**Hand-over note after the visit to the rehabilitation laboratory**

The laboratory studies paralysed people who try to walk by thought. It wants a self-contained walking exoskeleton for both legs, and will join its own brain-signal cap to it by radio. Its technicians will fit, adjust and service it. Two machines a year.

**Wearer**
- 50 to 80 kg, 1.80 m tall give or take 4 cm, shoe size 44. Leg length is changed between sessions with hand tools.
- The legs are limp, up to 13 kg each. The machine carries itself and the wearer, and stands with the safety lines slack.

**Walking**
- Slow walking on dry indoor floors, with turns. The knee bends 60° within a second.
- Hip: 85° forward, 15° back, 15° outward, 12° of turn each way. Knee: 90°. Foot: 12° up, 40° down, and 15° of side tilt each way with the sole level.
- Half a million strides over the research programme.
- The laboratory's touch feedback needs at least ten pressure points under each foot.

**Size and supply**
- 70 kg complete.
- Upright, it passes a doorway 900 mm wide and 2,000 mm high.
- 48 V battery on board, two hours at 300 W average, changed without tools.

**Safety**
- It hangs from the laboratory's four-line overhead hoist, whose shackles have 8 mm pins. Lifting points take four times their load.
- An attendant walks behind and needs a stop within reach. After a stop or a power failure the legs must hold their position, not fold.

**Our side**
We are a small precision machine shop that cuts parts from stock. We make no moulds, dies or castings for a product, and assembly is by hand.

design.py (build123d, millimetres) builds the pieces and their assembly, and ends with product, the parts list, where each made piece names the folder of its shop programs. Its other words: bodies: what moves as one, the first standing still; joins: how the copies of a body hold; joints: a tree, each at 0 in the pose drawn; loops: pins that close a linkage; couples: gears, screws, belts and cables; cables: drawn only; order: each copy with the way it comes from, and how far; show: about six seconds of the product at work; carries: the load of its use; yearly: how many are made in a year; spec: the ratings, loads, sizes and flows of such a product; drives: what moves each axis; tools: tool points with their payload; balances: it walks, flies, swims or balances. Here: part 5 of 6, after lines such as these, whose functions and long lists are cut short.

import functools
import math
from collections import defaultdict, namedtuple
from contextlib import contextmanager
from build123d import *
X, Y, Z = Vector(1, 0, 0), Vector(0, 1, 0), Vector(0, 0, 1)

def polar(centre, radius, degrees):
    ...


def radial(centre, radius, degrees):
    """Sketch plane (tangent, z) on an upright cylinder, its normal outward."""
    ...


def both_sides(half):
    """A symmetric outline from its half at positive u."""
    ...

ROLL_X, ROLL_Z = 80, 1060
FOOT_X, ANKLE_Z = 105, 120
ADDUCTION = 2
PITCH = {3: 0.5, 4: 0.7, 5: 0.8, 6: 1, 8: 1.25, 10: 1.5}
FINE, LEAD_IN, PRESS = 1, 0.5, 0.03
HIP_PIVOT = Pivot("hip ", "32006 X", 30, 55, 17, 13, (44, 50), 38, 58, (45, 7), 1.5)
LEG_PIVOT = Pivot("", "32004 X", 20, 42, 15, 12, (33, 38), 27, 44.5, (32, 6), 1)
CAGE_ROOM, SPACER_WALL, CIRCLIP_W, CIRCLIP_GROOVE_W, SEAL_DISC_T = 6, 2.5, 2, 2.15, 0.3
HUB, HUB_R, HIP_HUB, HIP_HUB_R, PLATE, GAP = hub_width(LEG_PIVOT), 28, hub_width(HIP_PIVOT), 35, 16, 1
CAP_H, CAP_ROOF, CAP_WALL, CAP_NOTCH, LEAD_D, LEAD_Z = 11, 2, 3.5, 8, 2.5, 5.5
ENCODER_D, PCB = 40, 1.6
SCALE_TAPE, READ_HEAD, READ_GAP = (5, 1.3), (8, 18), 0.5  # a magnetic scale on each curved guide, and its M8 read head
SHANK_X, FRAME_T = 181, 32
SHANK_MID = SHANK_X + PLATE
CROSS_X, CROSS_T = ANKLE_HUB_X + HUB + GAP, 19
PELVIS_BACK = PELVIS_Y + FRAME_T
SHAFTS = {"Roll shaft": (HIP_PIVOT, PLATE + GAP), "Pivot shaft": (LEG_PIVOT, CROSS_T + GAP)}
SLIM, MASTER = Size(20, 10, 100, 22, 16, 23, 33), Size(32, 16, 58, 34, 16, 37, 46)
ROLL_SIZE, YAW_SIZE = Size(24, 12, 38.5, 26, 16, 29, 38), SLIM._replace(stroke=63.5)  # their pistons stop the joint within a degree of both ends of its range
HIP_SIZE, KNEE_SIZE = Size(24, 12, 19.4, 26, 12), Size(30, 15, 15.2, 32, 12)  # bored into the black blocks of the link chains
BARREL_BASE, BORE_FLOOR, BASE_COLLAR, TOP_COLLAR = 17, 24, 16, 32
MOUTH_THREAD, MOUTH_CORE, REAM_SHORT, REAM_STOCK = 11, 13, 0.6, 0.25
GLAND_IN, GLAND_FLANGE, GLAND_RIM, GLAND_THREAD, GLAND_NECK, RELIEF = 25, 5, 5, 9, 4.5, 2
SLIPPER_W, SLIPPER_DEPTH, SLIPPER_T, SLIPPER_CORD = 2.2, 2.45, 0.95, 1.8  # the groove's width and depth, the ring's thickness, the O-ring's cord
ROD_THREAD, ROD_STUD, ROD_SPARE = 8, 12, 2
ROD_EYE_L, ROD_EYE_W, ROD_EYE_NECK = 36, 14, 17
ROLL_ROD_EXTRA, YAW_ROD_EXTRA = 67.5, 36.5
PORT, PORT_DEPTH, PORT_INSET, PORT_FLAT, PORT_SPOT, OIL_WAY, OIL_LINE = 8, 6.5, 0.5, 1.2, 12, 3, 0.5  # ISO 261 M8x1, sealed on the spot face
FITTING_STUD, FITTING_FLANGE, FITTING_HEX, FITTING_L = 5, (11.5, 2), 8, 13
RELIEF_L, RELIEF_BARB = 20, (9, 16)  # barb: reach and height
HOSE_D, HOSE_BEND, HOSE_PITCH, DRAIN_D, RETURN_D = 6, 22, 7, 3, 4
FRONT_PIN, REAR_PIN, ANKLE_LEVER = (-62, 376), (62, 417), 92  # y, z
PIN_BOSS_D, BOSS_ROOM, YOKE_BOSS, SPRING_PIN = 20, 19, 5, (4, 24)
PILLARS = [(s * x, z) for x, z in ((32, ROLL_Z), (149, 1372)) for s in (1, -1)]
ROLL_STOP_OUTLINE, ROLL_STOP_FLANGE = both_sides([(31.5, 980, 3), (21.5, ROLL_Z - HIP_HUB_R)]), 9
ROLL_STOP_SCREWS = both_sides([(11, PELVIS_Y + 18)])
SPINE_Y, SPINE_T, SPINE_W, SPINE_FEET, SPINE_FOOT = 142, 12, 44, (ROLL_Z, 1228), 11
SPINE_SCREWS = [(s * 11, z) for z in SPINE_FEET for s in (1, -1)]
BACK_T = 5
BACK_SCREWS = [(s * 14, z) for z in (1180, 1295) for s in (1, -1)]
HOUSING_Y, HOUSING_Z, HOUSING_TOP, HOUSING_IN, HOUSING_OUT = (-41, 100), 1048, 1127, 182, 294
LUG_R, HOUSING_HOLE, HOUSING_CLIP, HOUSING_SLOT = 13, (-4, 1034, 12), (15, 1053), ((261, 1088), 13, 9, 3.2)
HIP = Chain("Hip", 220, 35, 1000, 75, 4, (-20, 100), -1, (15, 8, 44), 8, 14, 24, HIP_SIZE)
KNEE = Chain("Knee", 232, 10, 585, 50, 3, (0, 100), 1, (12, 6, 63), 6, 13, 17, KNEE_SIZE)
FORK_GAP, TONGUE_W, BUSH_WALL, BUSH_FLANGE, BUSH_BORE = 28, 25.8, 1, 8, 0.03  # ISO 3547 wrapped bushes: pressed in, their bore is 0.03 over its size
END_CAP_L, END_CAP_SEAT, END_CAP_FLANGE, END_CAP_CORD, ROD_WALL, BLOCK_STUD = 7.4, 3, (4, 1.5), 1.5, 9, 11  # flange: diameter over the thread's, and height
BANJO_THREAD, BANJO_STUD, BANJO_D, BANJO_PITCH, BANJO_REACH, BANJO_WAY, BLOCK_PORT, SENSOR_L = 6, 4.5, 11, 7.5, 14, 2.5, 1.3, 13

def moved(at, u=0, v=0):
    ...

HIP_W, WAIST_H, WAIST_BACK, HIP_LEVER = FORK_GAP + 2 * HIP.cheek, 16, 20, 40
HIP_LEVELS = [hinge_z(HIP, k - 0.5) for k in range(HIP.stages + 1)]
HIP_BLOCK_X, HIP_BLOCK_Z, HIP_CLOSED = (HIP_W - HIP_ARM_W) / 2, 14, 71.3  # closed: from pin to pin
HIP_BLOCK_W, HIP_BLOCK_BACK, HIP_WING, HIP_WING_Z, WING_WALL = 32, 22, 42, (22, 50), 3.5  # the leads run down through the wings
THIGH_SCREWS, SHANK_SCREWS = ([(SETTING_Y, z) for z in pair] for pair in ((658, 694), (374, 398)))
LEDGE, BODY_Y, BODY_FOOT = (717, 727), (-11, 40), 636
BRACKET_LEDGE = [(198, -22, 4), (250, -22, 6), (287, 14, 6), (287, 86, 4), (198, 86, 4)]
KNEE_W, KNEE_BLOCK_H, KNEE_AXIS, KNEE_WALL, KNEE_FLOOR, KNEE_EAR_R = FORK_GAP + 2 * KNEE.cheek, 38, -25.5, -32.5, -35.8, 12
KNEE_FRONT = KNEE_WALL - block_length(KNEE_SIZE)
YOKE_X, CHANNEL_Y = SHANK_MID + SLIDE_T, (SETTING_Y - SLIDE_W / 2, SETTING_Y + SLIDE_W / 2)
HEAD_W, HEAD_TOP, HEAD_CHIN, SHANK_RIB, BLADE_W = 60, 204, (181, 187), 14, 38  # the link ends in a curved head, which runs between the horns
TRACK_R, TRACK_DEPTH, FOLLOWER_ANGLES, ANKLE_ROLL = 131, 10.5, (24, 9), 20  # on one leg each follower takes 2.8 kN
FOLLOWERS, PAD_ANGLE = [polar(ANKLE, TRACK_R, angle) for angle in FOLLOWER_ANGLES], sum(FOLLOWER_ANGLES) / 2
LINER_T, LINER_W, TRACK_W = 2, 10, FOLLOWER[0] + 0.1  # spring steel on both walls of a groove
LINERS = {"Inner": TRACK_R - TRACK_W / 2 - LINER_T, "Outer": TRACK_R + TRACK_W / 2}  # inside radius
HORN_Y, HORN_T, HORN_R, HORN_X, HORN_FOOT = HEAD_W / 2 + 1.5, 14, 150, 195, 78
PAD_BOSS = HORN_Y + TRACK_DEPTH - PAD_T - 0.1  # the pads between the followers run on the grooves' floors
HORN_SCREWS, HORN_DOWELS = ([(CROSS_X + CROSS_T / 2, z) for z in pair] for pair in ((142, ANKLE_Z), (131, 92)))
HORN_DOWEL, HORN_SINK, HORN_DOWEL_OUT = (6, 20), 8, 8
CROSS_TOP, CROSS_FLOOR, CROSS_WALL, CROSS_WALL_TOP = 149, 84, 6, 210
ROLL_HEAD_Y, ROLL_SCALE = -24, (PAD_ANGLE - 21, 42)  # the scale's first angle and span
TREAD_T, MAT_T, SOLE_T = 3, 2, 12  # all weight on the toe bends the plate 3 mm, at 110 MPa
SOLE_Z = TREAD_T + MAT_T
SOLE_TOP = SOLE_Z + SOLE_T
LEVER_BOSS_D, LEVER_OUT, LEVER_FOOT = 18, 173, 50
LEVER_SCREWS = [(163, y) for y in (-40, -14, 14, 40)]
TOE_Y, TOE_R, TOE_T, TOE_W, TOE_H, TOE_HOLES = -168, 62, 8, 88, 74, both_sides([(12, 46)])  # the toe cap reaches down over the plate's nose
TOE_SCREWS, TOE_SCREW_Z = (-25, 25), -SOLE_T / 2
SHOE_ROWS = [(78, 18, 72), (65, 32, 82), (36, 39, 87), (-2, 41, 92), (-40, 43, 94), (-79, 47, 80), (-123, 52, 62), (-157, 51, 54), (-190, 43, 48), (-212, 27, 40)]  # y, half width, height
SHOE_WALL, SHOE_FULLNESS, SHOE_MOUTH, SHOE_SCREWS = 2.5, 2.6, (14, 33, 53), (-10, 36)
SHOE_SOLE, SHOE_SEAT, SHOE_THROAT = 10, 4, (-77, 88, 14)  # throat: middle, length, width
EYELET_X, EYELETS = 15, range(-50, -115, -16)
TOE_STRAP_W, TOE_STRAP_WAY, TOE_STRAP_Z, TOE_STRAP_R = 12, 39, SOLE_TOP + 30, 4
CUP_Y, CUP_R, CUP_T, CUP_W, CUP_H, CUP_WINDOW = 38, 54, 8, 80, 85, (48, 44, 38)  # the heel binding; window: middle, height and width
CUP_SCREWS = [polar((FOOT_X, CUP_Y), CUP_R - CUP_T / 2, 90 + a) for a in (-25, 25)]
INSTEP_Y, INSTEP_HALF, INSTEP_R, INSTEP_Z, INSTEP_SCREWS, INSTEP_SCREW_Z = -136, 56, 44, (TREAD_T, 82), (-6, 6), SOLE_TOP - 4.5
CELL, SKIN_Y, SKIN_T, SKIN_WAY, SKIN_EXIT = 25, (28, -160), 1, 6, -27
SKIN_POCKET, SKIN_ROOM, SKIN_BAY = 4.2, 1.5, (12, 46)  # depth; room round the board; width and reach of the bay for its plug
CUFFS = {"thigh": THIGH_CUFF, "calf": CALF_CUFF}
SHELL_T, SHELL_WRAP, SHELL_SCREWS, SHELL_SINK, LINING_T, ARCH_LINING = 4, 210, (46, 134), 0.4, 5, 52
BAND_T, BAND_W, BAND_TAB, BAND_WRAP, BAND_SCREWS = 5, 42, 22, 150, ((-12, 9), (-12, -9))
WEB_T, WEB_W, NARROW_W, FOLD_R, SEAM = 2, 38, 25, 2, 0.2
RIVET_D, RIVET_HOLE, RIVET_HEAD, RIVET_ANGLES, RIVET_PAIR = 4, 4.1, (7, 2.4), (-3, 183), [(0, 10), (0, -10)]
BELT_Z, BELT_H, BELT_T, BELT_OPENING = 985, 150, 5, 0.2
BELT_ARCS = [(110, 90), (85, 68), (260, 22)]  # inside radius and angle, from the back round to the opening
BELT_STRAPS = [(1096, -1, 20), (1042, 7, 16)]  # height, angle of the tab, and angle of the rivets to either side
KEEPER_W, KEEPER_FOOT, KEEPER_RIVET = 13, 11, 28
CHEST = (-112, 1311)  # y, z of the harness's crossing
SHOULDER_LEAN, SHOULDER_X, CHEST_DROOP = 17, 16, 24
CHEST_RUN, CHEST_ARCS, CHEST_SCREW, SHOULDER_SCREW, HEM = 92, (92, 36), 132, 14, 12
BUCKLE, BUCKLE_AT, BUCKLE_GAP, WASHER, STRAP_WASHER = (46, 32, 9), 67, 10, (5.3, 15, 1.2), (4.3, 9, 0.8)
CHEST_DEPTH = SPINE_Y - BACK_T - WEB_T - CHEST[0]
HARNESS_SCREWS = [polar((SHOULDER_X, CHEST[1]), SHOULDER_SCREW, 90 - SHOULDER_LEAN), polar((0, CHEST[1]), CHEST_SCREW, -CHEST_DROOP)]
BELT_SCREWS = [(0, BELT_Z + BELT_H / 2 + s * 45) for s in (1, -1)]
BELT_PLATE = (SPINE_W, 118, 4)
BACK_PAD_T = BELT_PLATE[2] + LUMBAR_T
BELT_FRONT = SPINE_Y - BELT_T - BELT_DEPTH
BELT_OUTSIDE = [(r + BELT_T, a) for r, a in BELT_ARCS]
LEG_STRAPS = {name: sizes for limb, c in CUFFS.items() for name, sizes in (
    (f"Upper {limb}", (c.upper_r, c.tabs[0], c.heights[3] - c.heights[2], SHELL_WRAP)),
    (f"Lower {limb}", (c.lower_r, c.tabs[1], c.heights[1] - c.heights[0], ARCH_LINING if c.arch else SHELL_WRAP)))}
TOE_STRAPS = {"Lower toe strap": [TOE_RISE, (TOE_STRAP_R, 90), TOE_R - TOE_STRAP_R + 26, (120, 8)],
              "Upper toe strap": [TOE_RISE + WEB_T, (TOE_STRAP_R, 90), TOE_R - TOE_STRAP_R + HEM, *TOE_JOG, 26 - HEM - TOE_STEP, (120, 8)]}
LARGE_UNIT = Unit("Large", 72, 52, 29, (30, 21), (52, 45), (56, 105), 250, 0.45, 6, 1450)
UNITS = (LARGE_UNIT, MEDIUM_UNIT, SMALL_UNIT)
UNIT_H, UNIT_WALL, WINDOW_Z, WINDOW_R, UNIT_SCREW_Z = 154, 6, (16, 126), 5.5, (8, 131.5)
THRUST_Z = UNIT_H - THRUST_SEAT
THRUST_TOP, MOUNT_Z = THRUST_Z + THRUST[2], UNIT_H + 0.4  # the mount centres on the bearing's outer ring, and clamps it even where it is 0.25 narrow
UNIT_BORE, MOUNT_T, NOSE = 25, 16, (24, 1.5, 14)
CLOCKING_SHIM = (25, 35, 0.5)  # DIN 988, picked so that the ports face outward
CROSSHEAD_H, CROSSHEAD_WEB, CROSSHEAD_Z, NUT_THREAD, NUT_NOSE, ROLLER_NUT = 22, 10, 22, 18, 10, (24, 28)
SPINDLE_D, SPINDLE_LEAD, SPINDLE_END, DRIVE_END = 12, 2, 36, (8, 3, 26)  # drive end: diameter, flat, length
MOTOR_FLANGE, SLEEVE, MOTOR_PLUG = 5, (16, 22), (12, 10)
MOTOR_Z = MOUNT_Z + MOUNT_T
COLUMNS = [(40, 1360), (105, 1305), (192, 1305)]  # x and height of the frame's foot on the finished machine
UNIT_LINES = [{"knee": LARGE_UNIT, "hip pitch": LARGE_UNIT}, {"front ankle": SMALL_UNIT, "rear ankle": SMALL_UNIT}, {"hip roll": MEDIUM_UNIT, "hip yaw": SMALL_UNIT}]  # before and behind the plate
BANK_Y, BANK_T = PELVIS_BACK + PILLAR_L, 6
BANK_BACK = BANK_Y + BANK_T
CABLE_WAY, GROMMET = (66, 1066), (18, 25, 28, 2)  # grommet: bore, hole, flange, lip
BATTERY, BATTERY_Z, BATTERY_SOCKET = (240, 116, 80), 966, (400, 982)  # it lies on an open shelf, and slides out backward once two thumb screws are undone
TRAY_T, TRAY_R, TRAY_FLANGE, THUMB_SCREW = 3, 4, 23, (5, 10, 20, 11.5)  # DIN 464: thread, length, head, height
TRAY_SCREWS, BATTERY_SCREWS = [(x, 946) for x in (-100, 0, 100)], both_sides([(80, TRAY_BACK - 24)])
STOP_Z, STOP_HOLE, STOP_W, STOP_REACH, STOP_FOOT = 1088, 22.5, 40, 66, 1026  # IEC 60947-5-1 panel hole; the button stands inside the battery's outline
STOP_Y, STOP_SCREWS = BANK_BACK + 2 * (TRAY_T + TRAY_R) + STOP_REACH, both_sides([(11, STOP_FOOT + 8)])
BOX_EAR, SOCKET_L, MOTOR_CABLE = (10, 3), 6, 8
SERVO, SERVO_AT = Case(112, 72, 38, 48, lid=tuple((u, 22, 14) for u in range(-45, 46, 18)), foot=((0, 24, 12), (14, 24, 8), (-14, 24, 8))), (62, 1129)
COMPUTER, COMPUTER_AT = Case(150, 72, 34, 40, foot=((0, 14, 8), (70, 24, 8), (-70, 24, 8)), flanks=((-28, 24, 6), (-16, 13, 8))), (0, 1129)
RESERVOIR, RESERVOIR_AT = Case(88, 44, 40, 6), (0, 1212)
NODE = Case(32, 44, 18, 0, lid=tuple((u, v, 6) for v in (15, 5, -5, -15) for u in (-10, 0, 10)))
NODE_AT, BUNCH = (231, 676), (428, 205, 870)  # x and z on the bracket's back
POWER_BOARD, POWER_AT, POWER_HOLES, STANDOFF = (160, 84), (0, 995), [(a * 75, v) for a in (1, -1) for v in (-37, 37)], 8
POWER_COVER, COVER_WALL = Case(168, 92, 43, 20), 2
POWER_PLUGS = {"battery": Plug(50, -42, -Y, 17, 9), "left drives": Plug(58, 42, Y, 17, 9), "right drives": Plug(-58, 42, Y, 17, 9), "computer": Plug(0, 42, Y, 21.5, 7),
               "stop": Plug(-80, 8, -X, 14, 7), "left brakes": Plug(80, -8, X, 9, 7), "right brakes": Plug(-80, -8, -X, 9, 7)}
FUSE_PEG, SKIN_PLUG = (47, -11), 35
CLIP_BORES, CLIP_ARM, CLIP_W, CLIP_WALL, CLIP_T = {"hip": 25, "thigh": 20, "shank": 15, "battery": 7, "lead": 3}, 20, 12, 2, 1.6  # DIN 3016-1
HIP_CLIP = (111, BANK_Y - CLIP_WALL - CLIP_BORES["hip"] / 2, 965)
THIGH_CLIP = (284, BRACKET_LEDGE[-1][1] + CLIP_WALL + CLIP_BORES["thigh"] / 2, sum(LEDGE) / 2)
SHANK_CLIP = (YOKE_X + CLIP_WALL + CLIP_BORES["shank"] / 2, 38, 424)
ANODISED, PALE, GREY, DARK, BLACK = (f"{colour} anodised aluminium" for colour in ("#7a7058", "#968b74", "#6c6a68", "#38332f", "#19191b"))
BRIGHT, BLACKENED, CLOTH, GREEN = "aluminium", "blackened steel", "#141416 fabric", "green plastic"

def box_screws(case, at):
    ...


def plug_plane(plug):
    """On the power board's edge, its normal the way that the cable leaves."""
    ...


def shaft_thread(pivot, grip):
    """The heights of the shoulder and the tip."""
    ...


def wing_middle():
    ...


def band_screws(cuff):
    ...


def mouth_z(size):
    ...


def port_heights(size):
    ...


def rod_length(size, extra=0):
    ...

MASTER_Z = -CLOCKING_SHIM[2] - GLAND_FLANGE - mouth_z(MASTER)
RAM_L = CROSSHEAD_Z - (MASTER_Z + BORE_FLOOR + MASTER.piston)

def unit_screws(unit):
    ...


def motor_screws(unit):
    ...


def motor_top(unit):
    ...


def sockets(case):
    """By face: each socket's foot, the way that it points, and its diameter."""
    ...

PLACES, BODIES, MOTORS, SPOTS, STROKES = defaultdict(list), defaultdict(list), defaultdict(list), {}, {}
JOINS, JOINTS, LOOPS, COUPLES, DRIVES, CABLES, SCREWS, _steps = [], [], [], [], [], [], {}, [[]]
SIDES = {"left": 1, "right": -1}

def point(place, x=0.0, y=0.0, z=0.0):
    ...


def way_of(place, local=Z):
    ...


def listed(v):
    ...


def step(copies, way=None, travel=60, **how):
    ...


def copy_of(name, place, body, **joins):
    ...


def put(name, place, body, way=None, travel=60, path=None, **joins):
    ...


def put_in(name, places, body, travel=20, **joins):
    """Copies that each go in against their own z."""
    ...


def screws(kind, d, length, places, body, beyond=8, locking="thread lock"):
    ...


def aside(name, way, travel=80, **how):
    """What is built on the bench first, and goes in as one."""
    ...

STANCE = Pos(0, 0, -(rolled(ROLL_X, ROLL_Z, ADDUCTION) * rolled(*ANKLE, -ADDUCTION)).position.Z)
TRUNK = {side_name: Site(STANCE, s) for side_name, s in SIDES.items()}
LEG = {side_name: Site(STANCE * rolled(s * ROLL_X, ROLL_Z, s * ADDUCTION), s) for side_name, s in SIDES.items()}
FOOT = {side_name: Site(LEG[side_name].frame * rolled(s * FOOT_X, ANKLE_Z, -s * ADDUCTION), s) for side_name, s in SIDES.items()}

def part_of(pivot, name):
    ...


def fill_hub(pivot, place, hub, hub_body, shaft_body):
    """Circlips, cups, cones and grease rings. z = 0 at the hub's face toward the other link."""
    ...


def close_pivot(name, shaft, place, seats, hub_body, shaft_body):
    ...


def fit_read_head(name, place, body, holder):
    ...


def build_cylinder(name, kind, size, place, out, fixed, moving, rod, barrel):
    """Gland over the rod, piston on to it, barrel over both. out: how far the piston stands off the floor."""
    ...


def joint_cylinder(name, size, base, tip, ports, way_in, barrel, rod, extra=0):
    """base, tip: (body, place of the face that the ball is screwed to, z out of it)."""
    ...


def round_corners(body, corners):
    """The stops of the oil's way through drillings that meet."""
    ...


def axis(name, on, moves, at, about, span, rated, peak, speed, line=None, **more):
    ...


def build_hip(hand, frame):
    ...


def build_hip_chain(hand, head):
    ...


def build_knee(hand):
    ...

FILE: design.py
def build_lower_leg(hand):
    leg, ground, title = LEG[hand], FOOT[hand], hand.title()
    shank, cross, foot = (f"{hand} {link}" for link in ("shank", "ankle cross", "foot"))
    link, aim = put(f"{title} shank link", leg.frame, shank, leg.d(-Z), 70), X.rotate(Axis.Y, -PAD_ANGLE)
    screws("Cap", 8, 35, [leg.at((YOKE_X, *screw), X) for screw in SHANK_SCREWS], shank, locking="nylon patch")
    for s in (1, -1):
        put_in("Cam follower", [leg.at((x, s * HEAD_W / 2, z), Y * s) for x, z in FOLLOWERS], shank, 24)  # stud and roller as one piece
        put_in("Guide pad", [leg.at(Vector(FOOT_X, s * PAD_BOSS, ANKLE_Z) + aim * TRACK_R, Y * s)], shank, press=link)
    reach = HORN_R - CROSS_WALL - SCALE_TAPE[1] - READ_GAP
    fit_read_head(f"{hand} ankle roll", leg.at(Vector(FOOT_X, ROLL_HEAD_Y, ANKLE_Z) + aim * reach, -aim, Y), shank, link)
    pivot = ground.at((CROSS_X - GAP, 0, ANKLE_Z), -X, -Y)
    with aside(f"{hand} foot", None, path=[listed(ground.d(X * 3 - Z)), listed(Y * 74), listed(-Z * 130)]):
        sole = put(f"{title} sole plate", ground.frame, foot)
        with aside(f"{hand} ankle pivot", Z):
            cones = fill_hub(LEG_PIVOT, pivot, put("Ankle lever", ground.at((0, 0, 0)), foot), foot, cross)
            block = put("Ankle cross", ground.at((0, 0, 0)), cross, ground.d(X), 20)
            put("Roll scale", ground.at((FOOT_X, ROLL_HEAD_Y, ANKLE_Z), -Y * leg.hand, X), cross, ground.d(-X), 10, glue=block)
            close_pivot(f"{hand} ankle", "Pivot shaft", pivot, [*cones, block], foot, cross)
        screws("Countersunk", 6, 25, [ground.at((*p, SOLE_Z), -Z) for p in LEVER_SCREWS], foot)
        instep = build_shoe(hand)
        put("Toe cap", ground.shifted(FOOT_X, TOE_Y, SOLE_TOP), foot, -Y)
        for wall in (radial((FOOT_X, TOE_Y), TOE_R, angle - 90) for angle in TOE_SCREWS):
            screws("Countersunk", 4, 16, [ground.at(wall.from_local_coords((0, SOLE_TOP + TOE_SCREW_Z)), wall.z_dir)], foot)
        put("Heel binding", ground.shifted(FOOT_X, CUP_Y, SOLE_TOP), foot, Y)
        screws("Countersunk", 4, 20, [ground.at((*p, SOLE_Z), -Z) for p in CUP_SCREWS], foot)
        for name, s in zip(TOE_STRAPS, (1, -1)):
            wall = radial((FOOT_X, TOE_Y), TOE_R + WEB_T, s * TOE_STRAP_WAY - 90)
            seat = ground.at(wall.from_local_coords((0, TOE_STRAP_Z)), wall.z_dir)
            put(name, ground.at((FOOT_X, TOE_Y, 0), -wall.x_dir * leg.hand, wall.z_dir), foot, Z, sew=instep)
            put_in("Strap washer", [seat], foot)
            screws("Button", 4, 10, [seat * Pos(0, 0, STRAP_WASHER[2])], foot)
        for y, lead in zip(SKIN_Y, (1, -1)):
            put("Skin board", ground.shifted(FOOT_X, y, SOLE_Z + SKIN_POCKET) * Plane((0, 0, 0), X * lead, -Z).location, foot, -Z, glue=sole)
        mat = put("Skin mat", ground.at((FOOT_X, 0, SOLE_Z - MAT_T / 2), Z * leg.hand) * Pos(0, 0, -MAT_T / 2), foot, -Z, glue=sole)
        with aside(f"{hand} tread", -Z):
            tread = put("Tread", ground.shifted(FOOT_X), foot, glue=mat)
            put_in("Skin reflector", [ground.shifted(FOOT_X, y, TREAD_T) for y in SKIN_Y], foot, glue=tread)
    for s in (1, -1):
        put_in("Horn dowel", [ground.at((x, s * (HORN_Y + HORN_DOWEL_OUT - HORN_DOWEL[1]), z), Y * s) for x, z in HORN_DOWELS], cross, press=block)
        with aside(f"{hand} {'rear' if s > 0 else 'front'} horn", Y * s, 20):
            horn = put("Heel horn" if s == leg.hand else "Mirrored heel horn", ground.at((0, 0, 0)), cross)
            for which in LINERS:
                put(f"{which} track liner", ground.at((FOOT_X, s * (HORN_Y + TRACK_DEPTH - LINER_W / 2), ANKLE_Z), -Y * leg.hand, X), cross, -Y * s, 20, glue=horn)
        screws("Cap", 6, 16, [ground.at((x, s * (HORN_Y + HORN_T - HORN_SINK), z), Y * s) for x, z in HORN_SCREWS], cross)
    for which, s, pin in (("front", -1, FRONT_PIN), ("rear", 1, REAR_PIN)):
        joint_cylinder(f"{hand} {which} ankle", SLIM, (foot, ground.at((SHANK_X - YOKE_BOSS, s * ANKLE_LEVER, ANKLE_Z), X)),
                       (shank, leg.at((SHANK_MID - YOKE_BOSS, *pin), -X)), Y * s, Y * s, "Slim barrel", "Slim rod")
    # Both cylinders work both axes. From level to 30 degrees down the foot has its whole roll, at 10 up 9 degrees each way, at 35 down 14, and at both ends
    # of its pitch 3; the controller reads both angles, and stops before a piston meets its end. Listed apart
    axis(f"{hand} ankle roll", shank, cross, leg.p(FOOT_X, 0, ANKLE_Z), Y * leg.hand, [ADDUCTION - ANKLE_ROLL, ADDUCTION + ANKLE_ROLL], 235, 290, 55, f"{hand} rear ankle", **{"with": f"{hand} ankle pitch"})
    axis(f"{hand} ankle pitch", cross, foot, point(pivot, z=HUB / 2), X, [-15, 45], 270, 330, 47, f"{hand} front ankle", **{"with": f"{hand} ankle roll"})


def build_unit(line, unit, place):
    """Gear motor, roller screw, crosshead and master cylinder of one line."""
    stroke, size, out, cylinders = STROKES[line]
    ratio = cylinders * (size.bore / MASTER.bore) ** 2
    lift = MASTER.stroke / 2 + (size.stroke / 2 - out) * ratio
    master, ram_body, spindle, ahead = f"{line} master", f"{line} crosshead", f"{line} spindle", way_of(place, -Y)
    up = lambda z: place * Pos(0, 0, z)
    with aside(f"{line} unit", ahead):
        put(f"{unit.name} unit frame", place, "pelvis")
        with aside(f"{line} master cylinder", -Z, 100):
            _, ram = build_cylinder(f"{line} master", "Master", MASTER, up(MASTER_Z) * Rot(0, 0, 180), lift, "pelvis", ram_body, "Ram", "Master barrel")
            put("Clocking shim", up(-CLOCKING_SHIM[2]), "pelvis", Z, 90)
        valves = [up(MASTER_Z + z) * Plane((PORT_FLAT - MASTER.collar / 2, 0, 0), barb, -X).location for z, barb in zip(port_heights(MASTER), (-Z, -Y))]
        put_in("Yaw relief valve" if size == YAW_SIZE else "Relief valve", valves, "pelvis", 6)
        head = put(f"{unit.name} crosshead", up(CROSSHEAD_Z + lift), ram_body, path=[Z * (NUT_NOSE + 2), ahead * 60], glue=ram)
        nut, screw = copy_of("Roller nut", up(CROSSHEAD_Z + CROSSHEAD_H + lift), ram_body, glue=head), copy_of("Roller screw", place, spindle)
        step([nut, screw], Z, 130)
        seat = up(THRUST_Z)
        step([copy_of("Thrust bearing outer ring", seat, "pelvis"), copy_of("Thrust bearing inner ring", seat, spindle)], Z, 45)
        put("Spindle nut", up(THRUST_TOP), spindle, Z, 30)
        put(f"{unit.name} motor mount", up(MOUNT_Z), "pelvis", Z, 30)
        MOTORS[line] += [copy_of(f"{unit.name} gear motor", up(MOTOR_Z), "pelvis"), copy_of(f"{unit.name} gear motor output", up(MOTOR_Z), spindle)]
        step(MOTORS[line], Z, 30)
        screws("Cap", 4, 30, [place * Pos(x, y, MOTOR_Z + MOTOR_FLANGE) for x, y in motor_screws(unit)], "pelvis")
    screws("Cap", 5, 5 * math.ceil((unit.depth + BANK_T) / 5), [place * Pos(x, -unit.depth / 2, z) * Rot(90, 0, 0) for x, z in unit_screws(unit)], "pelvis")
    JOINTS.append({"name": master, "type": "slide", "on": "pelvis", "moves": ram_body, "at": listed(point(place)), "axis": listed(Z), "range": [-lift, MASTER.stroke - lift]})
    JOINTS.append({"name": f"{line} motor", "type": "hinge", "on": "pelvis", "moves": spindle, "at": listed(point(seat)), "axis": listed(Z)})
    COUPLES.append({"follows": master, "drive": stroke, "ratio": -ratio, "cable": True})
    COUPLES.append({"follows": f"{line} motor", "drive": master, "ratio": -360 / SPINDLE_LEAD, "between": [screw, nut], "unit": True})
    SPOTS[f"{line} motor"] = ("pelvis", point(place, z=motor_top(unit) + MOTOR_PLUG[1]), Z)
    SPOTS[f"{line} drains"] = [("pelvis", point(valve, RELIEF_BARB[0], 0, RELIEF_BARB[1]), way_of(valve, X)) for valve in valves]


def fit_clip(where, place, body, length=8):
    put_in(f"{where.title()} clip", [place], body)
    screws("Button", 5, length, [place * Pos(0, 0, CLIP_T)], body)


def fit_case(name, size, place, body):
    put_in(name, [place], body)
    screws("Button", 4, 8, [place * Pos(u, v, BOX_EAR[1]) for u, v in box_screws(size, (0, 0))], body, locking="nylon patch")


def build_backpack():
    trunk = TRUNK["left"]
    on_back = lambda holes, y: [trunk.at((x, y, z), Y) for x, z in holes]
    put_in("Pillar", on_back(PILLARS, PELVIS_BACK), "pelvis")
    with aside("drive bank", Y, 150):
        plate = put("Bank plate", STANCE, "pelvis")
        put_in("Grommet", on_back(both_sides([CABLE_WAY]), BANK_Y), "pelvis", snap=plate)
        for hand, s in SIDES.items():
            for (x, z), lines in zip(COLUMNS, UNIT_LINES):
                for (line, unit), y, way in zip(lines.items(), (BANK_Y, BANK_BACK), (-1, 1)):
                    build_unit(f"{hand} {line}", unit, STANCE * Pos(s * x, y + way * unit.depth / 2, z) * Rot(0, 0, 90 + 90 * way))
        for place in SERVO_PLACES.values():
            fit_case("Servo drive", SERVO, place, "pelvis")
        fit_case("Computer", COMPUTER, COMPUTER_PLACE, "pelvis")
        for y, s in ((BANK_Y, -1), (BANK_BACK, 1)):
            fit_case("Oil reservoir", RESERVOIR, trunk.at((RESERVOIR_AT[0], y, RESERVOIR_AT[1]), Y * s, -X * s), "pelvis")
        for site in TRUNK.values():
            fit_clip("hip", site.at((HIP_CLIP[0] - CLIP_ARM, BANK_Y, HIP_CLIP[2]), -Y, X), "pelvis")
        put_in("Standoff", [POWER_PLACE * Pos(u, v, -STANDOFF) for u, v in POWER_HOLES], "pelvis")
        put_in("Power board", [POWER_PLACE], "pelvis")
        screws("Button", 3, 6, [POWER_PLACE * Pos(u, v, PCB) for u, v in POWER_HOLES], "pelvis")
        put_in("Power cover", [POWER_PLACE], "pelvis", POWER_COVER.depth)
        screws("Button", 4, 8, [POWER_PLACE * Pos(u, v, BOX_EAR[1] - STANDOFF) for u, v in box_screws(POWER_COVER, (0, 0))], "pelvis", locking="nylon patch")
    screws("Cap", 8, 20, on_back(PILLARS, BANK_BACK), "pelvis")
    with aside("stop button", Y, 150):
        put("Button bracket", STANCE, "pelvis")
        put_in("Emergency stop button", on_back([(0, STOP_Z)], STOP_Y), "pelvis", 45)
        put_in("Stop button nut", [trunk.at((0, STOP_Y - TRAY_T, STOP_Z), -Y)], "pelvis", 42)
    screws("Button", 5, 10, on_back(STOP_SCREWS, BANK_BACK + TRAY_T), "pelvis")
    put("Battery tray", STANCE, "pelvis", Y, 150)
    screws("Button", 5, 10, on_back(TRAY_SCREWS[:2], BANK_BACK + TRAY_T), "pelvis")
    fit_clip("battery", BATTERY_CLIP, "pelvis", 10)
    put("Battery", STANCE, "pelvis", Y, 140)
    put_in("Thumb screw", [trunk.at((x, y, BATTERY_Z - TRAY_T), -Z) for x, y in BATTERY_SCREWS], "pelvis")


POWER_PLACE = TRUNK["left"].at((POWER_AT[0], BANK_Y - STANDOFF, POWER_AT[1]), -Y, X)
COMPUTER_PLACE = TRUNK["left"].at((COMPUTER_AT[0], BANK_Y, COMPUTER_AT[1]), -Y, X)
SERVO_PLACES = {hand: TRUNK[hand].at((SERVO_AT[0], BANK_BACK, SERVO_AT[1]), Y, -X * s) for hand, s in SIDES.items()}
NODE_PLACES = {hand: LEG[hand].at((NODE_AT[0], BODY_Y[1], NODE_AT[1]), Y, -X * s) for hand, s in SIDES.items()}
BATTERY_CLIP = TRUNK["left"].at((TRAY_SCREWS[2][0], BANK_BACK + TRAY_T, TRAY_SCREWS[2][1]), Y, -Z)


def build_cuffs(hand):
    leg = LEG[hand]
    for (limb, cuff), body in zip(CUFFS.items(), (f"{hand} thigh", f"{hand} shank")):
        x = cuff.face - BAND_T - cuff.upper_r
        with aside(f"{hand} {limb} cuff", None, path=[listed(leg.d(-X) * (18 if cuff.arch else 24)), listed(-Y * 200)]):
            put(f"{limb.title()} band", leg.at((x, cuff.y, cuff.band_z), Z * leg.hand), body)
            shell = put(f"{limb.title()} shell", leg.shifted(x, cuff.y), body, leg.d(Z), 150)
            for angle in SHELL_SCREWS:
                screws("Countersunk", 4, 8, [leg.at((*polar((x, cuff.y), cuff.upper_r - SHELL_T + SHELL_SINK, angle), cuff.band_z), -X.rotate(Axis.Z, angle))], body, locking="nylon patch")
            for name, z, way in zip((f"Upper {limb}", f"Lower {limb}"), cuff.straps, (1, -1)):
                (r, tab, width, wrap), place = LEG_STRAPS[name], leg.at((x, cuff.y, z), Z * leg.hand)
                put(f"{name} loop strap", place, body, leg.d(-X - Y), 100)
                strap = put(f"{name} strap", place, body, leg.d(X - Y * 2), 100)
                put(f"{name} tab", leg.at((x, cuff.y, z), -Z * leg.hand, X.rotate(Axis.Z, tab)), body, -Y, sew=strap)
                for wall in (radial((x, cuff.y), r + WEB_T, angle) for angle in RIVET_ANGLES):
                    put_in("Strap rivet", [leg.at(wall.from_local_coords((u, z + v)), wall.z_dir) for u, v in RIVET_PAIR], body, 10)
                middle = (cuff.heights[3] if way > 0 else cuff.heights[0]) - way * width / 2
                for turn in sorted({0, SHELL_WRAP - wrap}):
                    put(f"{name} lining", leg.at((x, cuff.y, middle), Z * leg.hand) * Rot(0, 0, turn), body, leg.d(Z * way), width, glue=shell)
        screws("Cap", 5, cuff.grip + BAND_T, [leg.at((cuff.face + cuff.grip, *p), X) for p in band_screws(cuff)], body)
    fit_case("Leg node", NODE, NODE_PLACES[hand], f"{hand} thigh")
    fit_clip("thigh", leg.at((THIGH_CLIP[0] - CLIP_ARM, BRACKET_LEDGE[-1][1], THIGH_CLIP[2]), Y, X), f"{hand} thigh")
    fit_clip("shank", leg.at((YOKE_X, SHANK_CLIP[1] - CLIP_ARM, SHANK_CLIP[2]), X, Y), f"{hand} shank")


def build_shoe(hand):
    ground, foot = FOOT[hand], f"{hand} foot"
    put("Shoe", ground.shifted(FOOT_X, 0, SOLE_TOP), foot, Z, 120)
    seats = [ground.at((FOOT_X, y, SOLE_TOP + SHOE_SEAT)) for y in SHOE_SCREWS]
    put_in("Wide washer", seats, foot, 100)
    screws("Button", 5, 12, [seat * Pos(0, 0, WASHER[2]) for seat in seats], foot)
    strap = put("Instep strap", ground.shifted(FOOT_X, INSTEP_Y) * Rot(90, 0, 0), foot, -Y, 130)
    for s in (1, -1):
        seats = [ground.at((FOOT_X + s * (INSTEP_HALF + WEB_T), INSTEP_Y + v, INSTEP_SCREW_Z), X * s) for v in INSTEP_SCREWS]
        put_in("Strap washer", seats, foot)
        screws("Button", 4, 10, [seat * Pos(0, 0, STRAP_WASHER[2]) for seat in seats], foot)
    return strap


def build_harness():
    trunk = TRUNK["left"]
    on_front = lambda holes, y: [trunk.at((x, y, z), -Y) for x, z in holes]
    with aside("back plate", -Y, 20):
        plate = put("Back plate", STANCE, "pelvis")
        with aside("harness", -Y, 20):
            patch = put("Chest patch", trunk.shifted(0, *CHEST), "pelvis")
            for s in (1, -1):
                below = patch
                for name, x, angle, layer, screw in (("Chest", 0, -CHEST_DROOP, 2, CHEST_SCREW), ("Shoulder", SHOULDER_X, 90 - SHOULDER_LEAN, 1, SHOULDER_SCREW)):
                    place = trunk.shifted(s * x, *CHEST) * Rot(0, -90 + s * (90 - angle), 0)
                    below = put(f"{name} tongue", place, "pelvis", Y, 10, sew=below)
                    buckle = put("Buckle", place * Pos(BUCKLE_AT, -layer * WEB_T, 0) * Rot(90, 0, 0), "pelvis", -Y, 20, sew=below)  # its two halves as one piece
                    strap = put(f"{name} strap", place, "pelvis", Y, 10, sew=buckle)
                    put("Anchor bar", place * Pos(screw, CHEST_DEPTH, 0) * Rot(90, 0, 0), "pelvis", way_of(place) * -s, NARROW_W + 2)
                put("Shoulder pad", place, "pelvis", way_of(place, X), 140, sew=strap)
        screws("Button", 5, 12, [trunk.at((x, SPINE_Y, z), Y) for x, z in both_sides(HARNESS_SCREWS)], "pelvis")
    screws("Countersunk", 5, 16, on_front(BACK_SCREWS, SPINE_Y - BACK_T), "pelvis")
    for name, turn in (("Back pad", 0), ("Shoulder blade pad", 0), ("Shoulder blade pad", 180)):
        put(name, trunk.shifted(0, SPINE_Y - BACK_T - BACK_PAD_T / 2) * Rot(0, 0, turn), "pelvis", -Y, 20, glue=plate)
    with aside("belt", -Y, 20):
        belt, centre, radius = put("Belt", trunk.shifted(0, BELT_FRONT, BELT_Z + BELT_H / 2), "pelvis"), (0, BELT_FRONT + BELT_ARCS[2][0]), BELT_OUTSIDE[2][0]
        for z, tab, angle in BELT_STRAPS:
            strap = put("Belt strap", trunk.shifted(0, BELT_FRONT, z), "pelvis", -Y, 120, sew=belt)  # sewn at one end; the other holds by hook-and-loop
            put("Belt tab", trunk.at((*centre, z), -Z, X.rotate(Axis.Z, tab - 90)), "pelvis", -Y, sew=strap)
            right, left = (radial(centre, radius, s * angle - 90) for s in (-1, 1))
            put("Belt keeper", trunk.at(right.from_local_coords((0, z)), -right.x_dir, Z), "pelvis", right.z_dir, 20)
            for name, wall in (("Keeper rivet", right.offset(WEB_T)), ("Belt rivet", left)):
                put_in(name, [trunk.at(wall.from_local_coords((0, z + s * KEEPER_RIVET)), wall.z_dir) for s in (1, -1)], "pelvis", 10)
    put("Belt plate", STANCE, "pelvis", -Y, 20)
    screws("Countersunk", 5, 20, on_front(BELT_SCREWS, SPINE_Y - BELT_T - BELT_PLATE[2]), "pelvis")
    for name in ("Belt lining", "Lumbar pad"):
        belt = put(name, trunk.shifted(0, BELT_FRONT, BELT_Z + BELT_H / 2), "pelvis", -Y, 40, glue=belt)


def build_robot():
    frame = put("Pelvis frame", STANCE, "pelvis")
    put("Roll stop", STANCE, "pelvis", -Z)
    screws("Cap", 6, 20, [TRUNK["left"].at((*screw, ROLL_Z - HIP_HUB_R - ROLL_STOP_FLANGE), -Z) for screw in ROLL_STOP_SCREWS], "pelvis")
    put("Spine post", STANCE, "pelvis", -Y)
    screws("Cap", 8, 45, [TRUNK["left"].at((x, PELVIS_BACK, z), Y) for x, z in SPINE_SCREWS], "pelvis")
    for hand in SIDES:
        build_hip_chain(hand, build_hip(hand, frame))
        build_knee(hand)
        build_lower_leg(hand)
    build_backpack()
    for hand in SIDES:
        build_cuffs(hand)
    build_harness()


build_robot()


# ======== Hoses, cables and laces. They are laid last and the clips closed over them, though the order puts the clips in empty

def run(d, finish, *stops):
    """stops: (body, place) or (body, place, direction); where none is given, the run goes smoothly through."""
    through = []
    for k, (body, at, *way) in enumerate(stops):
        before, after = at - stops[max(k - 1, 0)][1], stops[min(k + 1, len(stops) - 1)][1] - at
        way = way[0] if way else sum((v.normalized() for v in (before, after) if v.length), Vector())
        through.append((body, at, way.normalized()))
    CABLES.append({"d": d, "finish": finish, "through": [[body, listed(at), listed(way)] for body, at, way in through]})
    return through


def lead(d, *stops):
    run(d, "black rubber", *stops)


def elbow(port, way, radius=HOSE_BEND, arriving=False):
    """Where a hose is after a quarter turn from a port toward a direction."""
    body, at, out = port
    way = (way - out * way.dot(out)).normalized()
    return body, at + (out + way) * radius, -way if arriving else way


def stop_on(site, body):
    return lambda x, y, z, way=None: (body, site.p(x, y, z), *([site.d(way)] if way is not None else []))


def stops_of(hand):
    return stop_on(TRUNK[hand], "pelvis"), *(stop_on(LEG[hand], f"{hand} {link}") for link in ("hip housing", "thigh", "shank"))


def through_hip_clip(hand, seat):
    return [stops_of(hand)[0](*polar(HIP_CLIP, *seat), HIP_CLIP[2] + s * CLIP_W, -Z) for s in (1, -1)]


def over_hip(hand, seat, lane):
    """Down through the hip clip, in a hanging loop that lasts for the hip's whole range, and over an arch into the thigh clip."""
    _, housing, thigh, _ = stops_of(hand)
    u, v = polar((0, 0), *lane)
    return [*through_hip_clip(hand, seat), housing(LOOP_FOOT[0] + u, LOOP_FOOT[1] + u, LOOP_FOOT[2] - v, X - Y), thigh(ARCH[0] + u, ARCH[1] + u / 2, ARCH[2] - v, X * 0.6 - Y),
            *[thigh(*polar(THIGH_CLIP, *lane), THIGH_CLIP[2] + s * (CLIP_W / 2 + 2), -Z) for s in (1, -1)]]


def down_shank(hand, radius, angle):
    shank = stops_of(hand)[3]
    return [shank(*polar(SHANK_CLIP, radius, angle), SHANK_CLIP[2] + s * (CLIP_W / 2 + 2), -Z) for s in (1, -1)]


def backward(stops):
    return [(body, at, *[-w for w in way]) for body, at, *way in stops[::-1]]


def lay_jumpers(hand, line, chain, k):
    """From each block's inner eye to the next one's outer, in a loop that lasts for the hinge's range. The right hip's spare length stands out in a tied bunch."""
    leg = LEG[hand]
    for n in range(1, chain.stages):
        start, end = SPOTS[f"{hand} {line} {n}"][k][0], SPOTS[f"{hand} {line} {n + 1}"][k][-1]
        (body, a, out), aside_by = start, (Y if chain == HIP else leg.d(X)) * (13 - 10 * k)
        loop = [(body, (a + end[1]) / 2 + out * JUMPER_REACH[chain] + aside_by, leg.d(-Z))]
        if (hand, chain) == ("right", HIP):
            at, way = stop_on(leg, f"{hand} hip link 2"), (X + Y / 2).normalized()
            tie = Vector(*BUNCH) + Z.cross(way) * HOSE_PITCH * (2 * n + k - 4.5)
            loop = [at(*(tie - way * HOSE_BEND + Z * HOSE_BEND), way), at(*tie, -Z), at(*(tie - way * HOSE_BEND - Z * HOSE_BEND), -way)]
        run(HOSE_D, HOSE, start, *loop, *backward([end]))

def lay_hoses(hand, k):
    """k = 0: the cap sides' hoses; k = 1: the rod sides'."""
    leg, spot, laid = LEG[hand], lambda name: SPOTS[f"{hand} {name}"], defaultdict(list)
    pelvis, housing, thigh, shank = stops_of(hand)

    def hose(line, start, stops, end):
        laid[line].append(run(HOSE_D, HOSE, start, *stops, *backward([end])))

    source, port = spot("hip roll master")[k], spot("hip roll")[k]
    hose("hip roll", source, [pelvis(162, 176, (source[1].Z + port[1].Z) / 2 + 20 * (1 - k), Z * 1.5 * (1 - k) - X), pelvis(118, 176, port[1].Z, -X), elbow(port, -Y, HOSE_BEND, True)], port)
    source, port = spot("hip yaw master")[k], spot("hip yaw")[k]
    hose("hip yaw", source, [elbow(source, -Z, HOSE_BEND + 24 + HOSE_PITCH * k), pelvis(222 + 8 * k, 400, 1124 + 10 * k), elbow(port, leg.d(Z) + Y, HOSE_BEND + 2, True)], port)
    for n, (line, seats) in enumerate(HOSE_SEATS.items()):
        source, (seat, lane) = spot(f"{line} master")[k], seats[k]
        stops = [elbow(source, -Z, HOSE_BEND + HOSE_PITCH * k)]
        if source[1].Y > BANK_Y:  # round the plate's edge
            stops += [pelvis(136 + HOSE_PITCH * k + 7 * n, 366, 1146 + 4 * n, -Y), pelvis(134 + HOSE_PITCH * k, BANK_Y, 1140 + 6 * n)]
        stops.append(pelvis(*polar(HIP_CLIP, *seat), 1075, -Z))
        if line == "hip pitch":
            port = spot(f"{line} 1")[k][-1]
            loop = [housing(190, 262 + HOSE_PITCH * k, 868, X - Y * 0.6), housing(272 + HOSE_PITCH * k, 196, 926 + 14 * k, Z - Y * 0.8 + X * 0.5), elbow(port, Y - Z * (0.4 + 0.3 * k), 30, True)]
            hose(line, source, stops + through_hip_clip(hand, seat) + loop, port)
            lay_jumpers(hand, line, HIP, k)
        elif line == "knee":
            port, inlet = spot(f"{line} 1")[k][-1], spot("knee inlets")[1 - k]
            hose(line, source, stops + over_hip(hand, seat, lane), inlet)
            hose(line, spot("knee outlets")[1 - k], [stop_on(leg, port[0])(*KNEE_BOWS[k])], port)
            lay_jumpers(hand, line, KNEE, k)
        else:
            port, ahead = spot(line)[k], 2 * n - 3
            angle = ahead * (135 - 90 * k)
            stops += [*over_hip(hand, seat, lane), behind_knee(hand, *polar((0, 0), *lane)), *down_shank(hand, 4.4, angle), shank(*polar(SHANK_CLIP, 5, angle), 318, -Z)]
            hose(line, source, stops + [shank(219 + 15 * k, ahead * 96 if k else 18 + ahead * 108, 280, Y * ahead), elbow(port, leg.d(X) if k else Z + leg.d(X) * 0.4, 30 - 8 * k, True)], port)
    return laid


def behind_knee(hand, u, v):
    return stop_on(LEG[hand], f"{hand} knee block 1")(KNEE_LANE[0] + u, KNEE_LANE[1] + v, KNEE_LANE[2])


HOSE, JUMPER_REACH = "#3a3a3c rubber", {HIP: 52, KNEE: 38}
LOOP_FOOT, ARCH, KNEE_LANE = (166, 246, 690), (256, 146, 822), (262, 114, 560)
KNEE_BOWS = [(282, 16, 570), (266, 24, 586)]  # the knee's two short hoses last for its whole range at the thigh's longest setting
# Where each side's hose lies in the hip clip and in the thigh clip, as radius and angle
HOSE_SEATS = {"hip pitch": [((9.4, 39), None), ((9.4, 78), None)], "front ankle": [((9.4, -78), (6.6, 0)), ((9.4, -39), (6.6, 60))],
              "rear ankle": [((9.4, 117), (6.6, 120)), ((9.4, 0), (0, 0))], "knee": [((0, 0), (6.6, -60)), ((9.4, -117), (6.6, -120))]}
BUS_SEAT = (9, 180), (7, 180)


def lay_drains(hand):
    """From each relief valve to the reservoir of its row."""
    at, radius = stop_on(TRUNK["left"], "pelvis"), 3 * DRAIN_D + 1
    for n, lines in enumerate(UNIT_LINES):
        for line in lines:
            for k, valve in enumerate(SPOTS[f"{hand} {line} drains"]):
                start = [valve, elbow(valve, -Z, radius)] if k else [valve]
                x, y, z = start[-1][1]
                s, lane = math.copysign(1, x), (y + valve[1].Y) / 2
                if abs(x) < RESERVOIR.width / 2:
                    run(DRAIN_D, "clear", *start, at(x, (y + lane) / 2, RESERVOIR_AT[1] + RESERVOIR.height / 2, -Z))
                    continue
                low = COLUMNS[1][1] + MASTER_Z + 4 - 4 * (n == 2) if n else RESERVOIR_AT[1] - 7
                under = [at(s * (RESERVOIR.width / 2 + 34), lane, low, -X * s)] * (abs(x) > COLUMNS[1][0])
                run(DRAIN_D, "clear", *start, *[at(x, y, low + radius, -Z)] * (z > low + 2 * radius), at(x - radius * s, (y + lane) / 2, low, -X * s), *under,
                    at(s * RESERVOIR.width / 2, lane, RESERVOIR_AT[1] - 7 - 6 * n, -X * s))


def join_reservoirs():
    at, x, z, radius = stop_on(TRUNK["left"], "pelvis"), RESERVOIR.width / 2, RESERVOIR_AT[1] + 12, 14
    y = BANK_Y + BANK_T / 2
    run(RETURN_D, "black plastic", at(x, y - radius, z, X), at(x + radius, y, z, Y), at(x, y + radius, z, -X))


def fill_line(line, hoses):
    """The oil that joins the two pistons of a line, through ports, hoses and blocks. Only its centre line is drawn"""
    master, slave = (SPOTS[f"{name} oil"] for name in (f"{line} master", line))
    stops = master + hoses[0]
    for hose in hoses[1:]:
        (body, a, way), b = stops[-1], hose[0][1]
        stops += round_corners(body, [a, a + way * (b - a).dot(way), b]) + hose
    run(OIL_LINE, "clear", *stops, *backward(slave))


def socket(name):
    """Where a cable leaves its plug on the power board, and passes the cover's notch."""
    place = POWER_PLACE * plug_plane(POWER_PLUGS[name]).location
    return [("pelvis", point(place, z=z), way_of(place)) for z in (0, 2 * COVER_WALL + 1)]


def plugs(case, place, body, face, hand):
    """Where cables arrive on one face of a case, in the same order on both sides of the machine."""
    flip = lambda v: Vector(SIDES[hand] * v.X, v.Y, v.Z)
    return [(body, point(place, *flip(at + way * (SOCKET_L - 0.5))), -way_of(place, flip(way))) for at, way, _ in sockets(case)[face]]


def into(plug, coming, radius):
    """The last quarter turn of a cable, from the side that it comes from."""
    return [elbow(*backward([plug]), coming, radius, True), plug]


def lay_trunk_cables(hand):
    spot, pelvis = lambda name: SPOTS[f"{hand} {name}"], stops_of(hand)[0]
    motors, (power, brakes, bus) = (plugs(SERVO, SERVO_PLACES[hand], "pelvis", face, hand) for face in ("lid", "foot"))
    foot, flanks = (plugs(COMPUTER, COMPUTER_PLACE, "pelvis", face, hand) for face in ("foot", "flanks"))
    bend, y = 3 * MOTOR_CABLE + 2, BANK_BACK + LARGE_UNIT.depth + 28
    for n, ((x, z), lines) in enumerate(zip(COLUMNS, UNIT_LINES)):
        for k, (line, unit) in enumerate(lines.items()):
            start, lane, top = spot(f"{line} motor"), x - 26 + 10 * k if n else x - 16 + 32 * k, z + motor_top(unit) + MOTOR_PLUG[1]
            run(MOTOR_CABLE, "grey rubber", start, pelvis((x + lane) / 2, (start[1].Y + y) / 2, top + (y - start[1].Y) / 2, Y * (y - start[1].Y) + X * (lane - x)), pelvis(lane, y, top, -Z),
                pelvis(lane, y, 1300, -Z), *into(motors[5 - 2 * n - k], Z, bend))
    u, w = CABLE_WAY
    lead(6, socket(f"{hand} drives")[0], pelvis(u - 2, BANK_Y + 5, w - 1, Y + Z * 0.25), power)
    lead(4, *backward([foot[1]]), pelvis(u + 5, BANK_Y - 6, w + 3, Y), pelvis(u + 5, BANK_BACK + 6, w + 3, Y), bus)
    lead(4, *socket(f"{hand} brakes"), pelvis(99, 284, 1012, Z), pelvis(86, 282, 1060), pelvis(u, BANK_Y - 6, w + 6, Y), pelvis(u, BANK_BACK + 4, w + 6, Y), brakes)
    lead(LEAD_D, *spot("hip roll encoder"), pelvis(136, 268, 1078, Z), flanks[0])


def lay_leg_cables(hand):
    leg, spot, foot = LEG[hand], lambda name: SPOTS[f"{hand} {name}"], stop_on(FOOT[hand], f"{hand} foot")
    pelvis, housing, thigh, shank = stops_of(hand)
    lid, bus = plugs(NODE, NODE_PLACES[hand], f"{hand} thigh", "lid", hand), plugs(COMPUTER, COMPUTER_PLACE, "pelvis", "flanks", hand)[1]
    lead(4, *backward([bus]), pelvis(*polar(HIP_CLIP, *BUS_SEAT[0]), 1075, -Z), *over_hip(hand, *BUS_SEAT), thigh(258, 92, 686, -X - Y * 0.4 - Z * 0.4), lid[3])

    def over_ledge(n):
        """Round the ledge's back, and into the node's upper sockets."""
        plug = lid[n + n // 3]
        return into(plug, leg.d(Z), 30 + 2 * n)

    def down_wings(n, first):
        """Through the blocks' wings, with slack in each bay."""
        x, y = moved(wing_middle(), HIP.x + HIP_BLOCK_X - 3 + 6 * n, HIP.y + HIP_LEVER)
        stops = []
        for k, z in list(enumerate(HIP_LEVELS))[first:]:
            block = stop_on(leg, f"{hand} hip block {k}")
            stops += [block(x, y, z + sum(HIP_WING_Z) / 2, -Z), block(x + 10, y + 24, z - 1, -Z)]
        return stops[:-1] + over_ledge(1 - n)

    lead(LEAD_D, spot("hip angle"), housing(277, 60, 996, Y), housing(266, 102, 958), *down_wings(0, 2))
    x, y, z = HOUSING_OUT + CLIP_WALL + CLIP_BORES["lead"] / 2, HOUSING_CLIP[0] + CLIP_ARM, HOUSING_CLIP[1]
    lead(LEAD_D, spot("hip yaw head"), elbow(spot("hip yaw head"), leg.d(-Z - Y / 2), 18), *[housing(x, y, z + s * (CLIP_W / 2 + 1), -Z) for s in (1, -1)], housing(x, 66, 1030, Y),
         housing(276, 82, 1028, -X), *down_wings(1, 1))
    for n, sensor in enumerate(spot("hip pitch sensors"), 2):
        lead(2, sensor, elbow(sensor, leg.d(-Z), 8 * n - 8), *over_ledge(n))
    lead(LEAD_D, spot("knee angle"), elbow(spot("knee angle"), Y, 14), thigh(262, 74, 630), *into(lid[9], leg.d(-Z), 12))
    for n, sensor in enumerate(spot("knee sensors")):
        lead(2, sensor, elbow(sensor, Y, 12), shank(286, 40, 490 + 4 * n), behind_knee(hand, 4 * n, -13), *into(lid[6 + n], leg.d(-Z), 18))

    def to_node(k):
        """Up through the shank clip and behind the knee."""
        plug = lid[(5, 8, 10, 11)[k]]
        return [*backward(down_shank(hand, 6.2 * (k < 3), -90 * k + 90)), behind_knee(hand, -13, 5 - 3 * k), *into(plug, leg.d(-Z), 24 - 4 * k)]

    def up_shank(k):
        """Between the horns, along the blade's front edge."""
        return [shank(SHANK_X - 3 - 3 * (k % 2), -22 - 3 * (k // 2), 225, Z), shank(196 - 3 * (k % 2), -25 - 3 * (k // 2), 275), shank(222 + 3 * (k % 2), -8 - 3 * (k // 2), 305), *to_node(k)]

    lead(LEAD_D, *spot("ankle encoder"), elbow(spot("ankle encoder")[1], Z, 9), shank(166, -36, 170), *up_shank(3))
    lead(LEAD_D, spot("ankle roll head"), elbow(spot("ankle roll head"), leg.d(Z), 3 * LEAD_D - 2), shank(199, ROLL_HEAD_Y, 189), shank(180, ROLL_HEAD_Y, 184, -X), shank(173, ROLL_HEAD_Y, 195, Z), *up_shank(2))
    z = SOLE_Z + 2
    for k, (y, s) in enumerate(zip(SKIN_Y, (-1, 1))):
        way_out = SKIN_EXIT - 1.2 * s
        lead(2, foot(FOOT_X, y + s * SKIN_PLUG, z, Y * s), foot(FOOT_X - 1, way_out - 7 * s, z, Y * s), foot(FOOT_X + 6, way_out, z, X), foot(LEVER_OUT - 4, way_out, z, X),
             foot(LEVER_OUT + 3, way_out, 16, Z), foot(LEVER_OUT + 2, way_out - 10, 70), foot(168 - 3 * k, -34, ANKLE_Z, Z), shank(172 - 3 * k, -22, 180), *up_shank(k))


def lace_shoe(hand):
    foot = stop_on(FOOT[hand], f"{hand} foot")

    def instep(y):
        (y0, _, h0), (y1, _, h1) = next(rows for rows in zip(SHOE_ROWS, SHOE_ROWS[1:]) if rows[1][0] <= y)
        return SOLE_TOP + h0 + (h1 - h0) * (y - y0) / (y1 - y0)

    for s in (1, -1):
        for a, b in zip(EYELETS, EYELETS[1:]):
            run(3, CLOTH, foot(FOOT_X + s * EYELET_X, a, instep(a)), foot(FOOT_X, (a + b) / 2, instep((a + b) / 2) + 4.5 + s), foot(FOOT_X - s * EYELET_X, b, instep(b)))


# Oil: each master cylinder is piped to its joint cylinder, cap side to cap side and rod side to rod side, and filled with ISO VG 15.
# Rated, the large units push with 6.4 kN (80 bar on the cap side, 107 on the rod side, 139 at their peak), the medium with 4.6, the small with 3.8. Each side has a valve
# to the reservoir, which relieves it at 140 bar (hip yaw at 80) and makes up what it loses. The lines are bled at the swivel fittings and the banjos.
# Without power the motors' spring brakes hold every joint through the shut-in oil. With the weight on the hoist and a brake released by hand, its joint folds.
# 48 V, battery with key switch and 40 A fuse: to the power board, and through its 30 A fuse and two DC relays to both servo drives, which share 25 A.
#     Each drive feeds six gear motors (6.5, 5.2 or 4 A rated; 8.5 A peak at most) with brakes and encoders, by one hybrid cable a motor.
#     The computer closes the first relay, charges the drives through a resistor and a small third relay, and closes the second; it reads the voltage behind each.
# 24 V, 1.6 A from the power board's first converter: the computer and, through it and the CAN cables, the drives' logic and both leg nodes.
# 24 V, 1.6 A from the second, through the stop button's two contacts. Each feeds one relay's coil and, by its servo drive, one side's six brakes (2.5 W each);
#     the second feeds the charging relay too. Stop: brakes on, drives cut off. The button is the attendant's; the wearer stops the walk by the EEG cap.
# 5 V, 0.4 A from each leg node: two angle sensors, an encoder, two read heads, four pressure sensors, two skin boards. The computer feeds the hip roll encoders.
def lay_supply():
    at = stop_on(TRUNK["left"], "pelvis")
    x, y, z = TRAY_SCREWS[2][0], BANK_BACK + TRAY_T + CLIP_WALL + CLIP_BORES["battery"] / 2, TRAY_SCREWS[2][1] - CLIP_ARM
    lead(7, *socket("battery"), at(68, 316, z - 4, X + Y), at(x - CLIP_W, y, z, X), at(x + CLIP_W, y, z, X), at(156, 368, 955, Y + Z), at(BATTERY[0] / 2 + SOCKET_L, *BATTERY_SOCKET, -X))
    lead(5, *socket("computer"), plugs(COMPUTER, COMPUTER_PLACE, "pelvis", "foot", "left")[0])
    x, z = -CABLE_WAY[0] - 4, CABLE_WAY[1] - 3
    lead(4, *socket("stop"), at(-97, 290, 1022, Z), at(-80, 290, 1054), at(x, BANK_Y - 4, z, Y), at(x, BANK_BACK + 4, z, Y), at(-40, 340, 1068, X), at(-13, 350, STOP_Z, X),
         at(0, STOP_Y - 38, STOP_Z, Y))


lay_supply()
join_reservoirs()
for hand_name in SIDES:
    for line_name, line_hoses in lay_hoses(hand_name, 0).items():
        fill_line(f"{hand_name} {line_name}", line_hoses)
    lay_hoses(hand_name, 1)
    lay_drains(hand_name)
    lay_trunk_cables(hand_name)
    lay_leg_cables(hand_name)
    lace_shoe(hand_name)


# ======== Pieces

AL_7075, AL_5052, STEEL, BRONZE = "aluminium 7075-T6", "aluminium 5052-H32", "alloy steel 42CrMo4", "phosphor bronze"


def thread(male, d, pitch, start, end):
    """start, end: points, or heights on the piece's own axis."""
    start, end = (listed(p if isinstance(p, (tuple, Vector)) else (0, 0, p)) for p in (start, end))
    return {"male": male, "d": d, "pitch": pitch, "from": start, "to": end}


def rod_threads(length, d=ROD_THREAD, pitch=PITCH[ROD_THREAD], stud_length=ROD_STUD):
    return [STUD, thread(True, d, pitch, length + 2 * pitch, length + stud_length)]


STUD = thread(True, ROD_THREAD, PITCH[ROD_THREAD], -2 * PITCH[ROD_THREAD], -ROD_STUD)
THREADS = {
    "Pillar": [STUD], "Ram": rod_threads(RAM_L, NUT_THREAD, FINE, NUT_NOSE),
    **{f"{chain.name} rod": [thread(True, ROD_THREAD, PITCH[ROD_THREAD], -2 * PITCH[ROD_THREAD], -BLOCK_STUD)] for chain in (HIP, KNEE)},
    **{f"{chain.name} end cap": [thread(True, chain.size.thread, FINE, END_CAP_SEAT, END_CAP_L)] for chain in (HIP, KNEE)},
    **{f"{hand} hip block": [thread(False, HIP_SIZE.thread, FINE, HIP_BLOCK_Z + END_CAP_SEAT, HIP_BLOCK_Z + END_CAP_L)] for hand in ("Left", "Right")},
    **{f"{hand} {name} block": [thread(False, KNEE_SIZE.thread, FINE, *[(0, KNEE_FRONT + y, KNEE_AXIS) for y in (END_CAP_SEAT, END_CAP_L)])] for hand in ("Left", "Right") for name in ("knee", "shank")},
    "Slim rod": rod_threads(rod_length(SLIM)),
    "Roll rod": rod_threads(rod_length(ROLL_SIZE, ROLL_ROD_EXTRA)), "Yaw rod": rod_threads(rod_length(YAW_SIZE, YAW_ROD_EXTRA)),
    **{name: [thread(True, pivot.shaft, pivot.pitch, -grip, shaft_thread(pivot, grip)[1])] for name, (pivot, grip) in SHAFTS.items()},
    "Rod eye": [thread(False, ROD_THREAD, PITCH[ROD_THREAD], -ROD_EYE_L, ROD_STUD + 2 - ROD_EYE_L)],
    "Pelvis frame": [thread(False, 8, PITCH[8], (x, PELVIS_BACK, z), (x, PELVIS_BACK - 15, z)) for x, z in PILLARS],
    **{f"{unit.name} unit frame": [thread(False, *NOSE[:2], 0, WINDOW_Z[0])] for unit in UNITS},
    **{f"{unit.name} crosshead": [thread(False, NUT_THREAD, FINE, 0, CROSSHEAD_H)] for unit in UNITS},
}
for kind, size in (("Wide", ROLL_SIZE), ("Roll", ROLL_SIZE), ("Slim", SLIM), ("Yaw", YAW_SIZE), ("Master", MASTER), ("Hip", HIP_SIZE), ("Knee", KNEE_SIZE)):
    THREADS[f"{kind} barrel"] = [thread(False, size.thread, FINE, mouth_z(size), mouth_z(size) - MOUTH_THREAD)]
    THREADS[f"{kind} gland"] = [thread(True, size.thread, FINE, -RELIEF, -GLAND_THREAD)]
    THREADS[f"{kind} piston"] = [thread(False, ROD_THREAD, PITCH[ROD_THREAD], size.piston, 0)]
THREADS["Slim barrel"].append(thread(True, ROD_THREAD, PITCH[ROD_THREAD], BARREL_BASE - 2 * PITCH[ROD_THREAD], BARREL_BASE - ROD_STUD))
THREADS["Master gland"].append(thread(True, *NOSE[:2], GLAND_FLANGE + 2 * NOSE[1], GLAND_FLANGE + NOSE[2]))


def made(name, material, finish):
    return {name: {"folder": name.lower().replace(" ", "_"), "material": material, "finish": finish, **({"threads": THREADS[name]} if name in THREADS else {})}}


def bought(name, grams, finish="steel", material="steel", **more):
    return {"bought": name, "grams": grams, "finish": finish, "material": material, **more}


def pivot_parts(p):
    tapered, large = f"tapered roller bearing {p.bearing} {p.shaft}x{p.seat}x{p.cone}", p == HIP_PIVOT
    return {part_of(p, "bearing cup"): bought(tapered, 60 if large else 36), part_of(p, "bearing cone"): bought(tapered, 110 if large else 61),
            part_of(p, "circlip"): bought(f"spiral circlip {p.seat}x{CIRCLIP_W} for a bore, without lugs", 9 if large else 6, "blackened steel", "spring steel"),
            part_of(p, "grease ring"): bought(f"Nilos ring {p.bearing}AV", 5 if large else 3, "zinc steel"),
            part_of(p, "lock nut"): bought(f"shaft nut KM{p.shaft // 5} M{p.shaft}x{p.pitch}, with thread lock", 43 if large else 19, threads=[thread(False, p.shaft, p.pitch, 0, p.nut[1])]),
            **made(part_of(p, "preload shim"), STEEL, BLACKENED), **made(part_of(p, "encoder cap"), AL_7075, ANODISED)}


def unit_parts(u):
    motor = f"brushless servo gear motor 48 V {u.watts} W {u.torque} N m, planetary gearbox {u.ratio}:1, hollow shaft, with encoder and spring brake with hand release"
    return {f"{u.name} gear motor": bought(motor, u.grams - 35, "aluminium" if u == LARGE_UNIT else "#8a8784 anodised aluminium"), f"{u.name} gear motor output": bought(motor, 35),
            **made(f"{u.name} unit frame", AL_7075, GREY), **made(f"{u.name} motor mount", AL_7075, BRIGHT), **made(f"{u.name} crosshead", AL_7075, BRIGHT)}


def seal_parts(name, kind, d, way):
    """way: 1 if the groove lies outside the diameter that slides, -1 if inside."""
    floor = d + way * 2 * SLIPPER_DEPTH
    cord_bore = round(min(floor, d + way * 2 * SLIPPER_T))
    return {f"{name} {d}": bought(f"{kind} {d}x{floor:g}x{SLIPPER_W}, polyurethane 58 Shore D, 250 bar", round(d / 140, 1), "#1f8a8a plastic", "rubber PU"),
            f"{name} energiser {d}": bought(f"O-ring {cord_bore}x{SLIPPER_CORD} NBR 70", 0.2, "black rubber", "rubber NBR")}


def bush(pin, length, grams, kind="plain"):
    return bought(f"{kind} bush {pin}x{pin + 2 * BUSH_WALL}x{length:g} ISO 3547, steel-backed PTFE", grams, "bronze")


EYE = "spherical plain bearing GEG10E with two hardened conical spacers"
STAY_JOINT = "spherical plain bearing 4x13 with long collars, 30 degrees of tilt"
ROLLER_SCREW, THRUST_BEARING = f"roller screw {SPINDLE_D}x{SPINDLE_LEAD} with M18 nose nut", "axial angular contact bearing ZKLN1034-2RS 10x34x20"
PORT_THREAD, BANJO_STUD_THREAD = [thread(True, PORT, FINE, 0, -FITTING_STUD)], [thread(True, BANJO_THREAD, FINE, 0, -BANJO_STUD)]
PIECES = {
    **made("Pelvis frame", AL_7075, ANODISED),
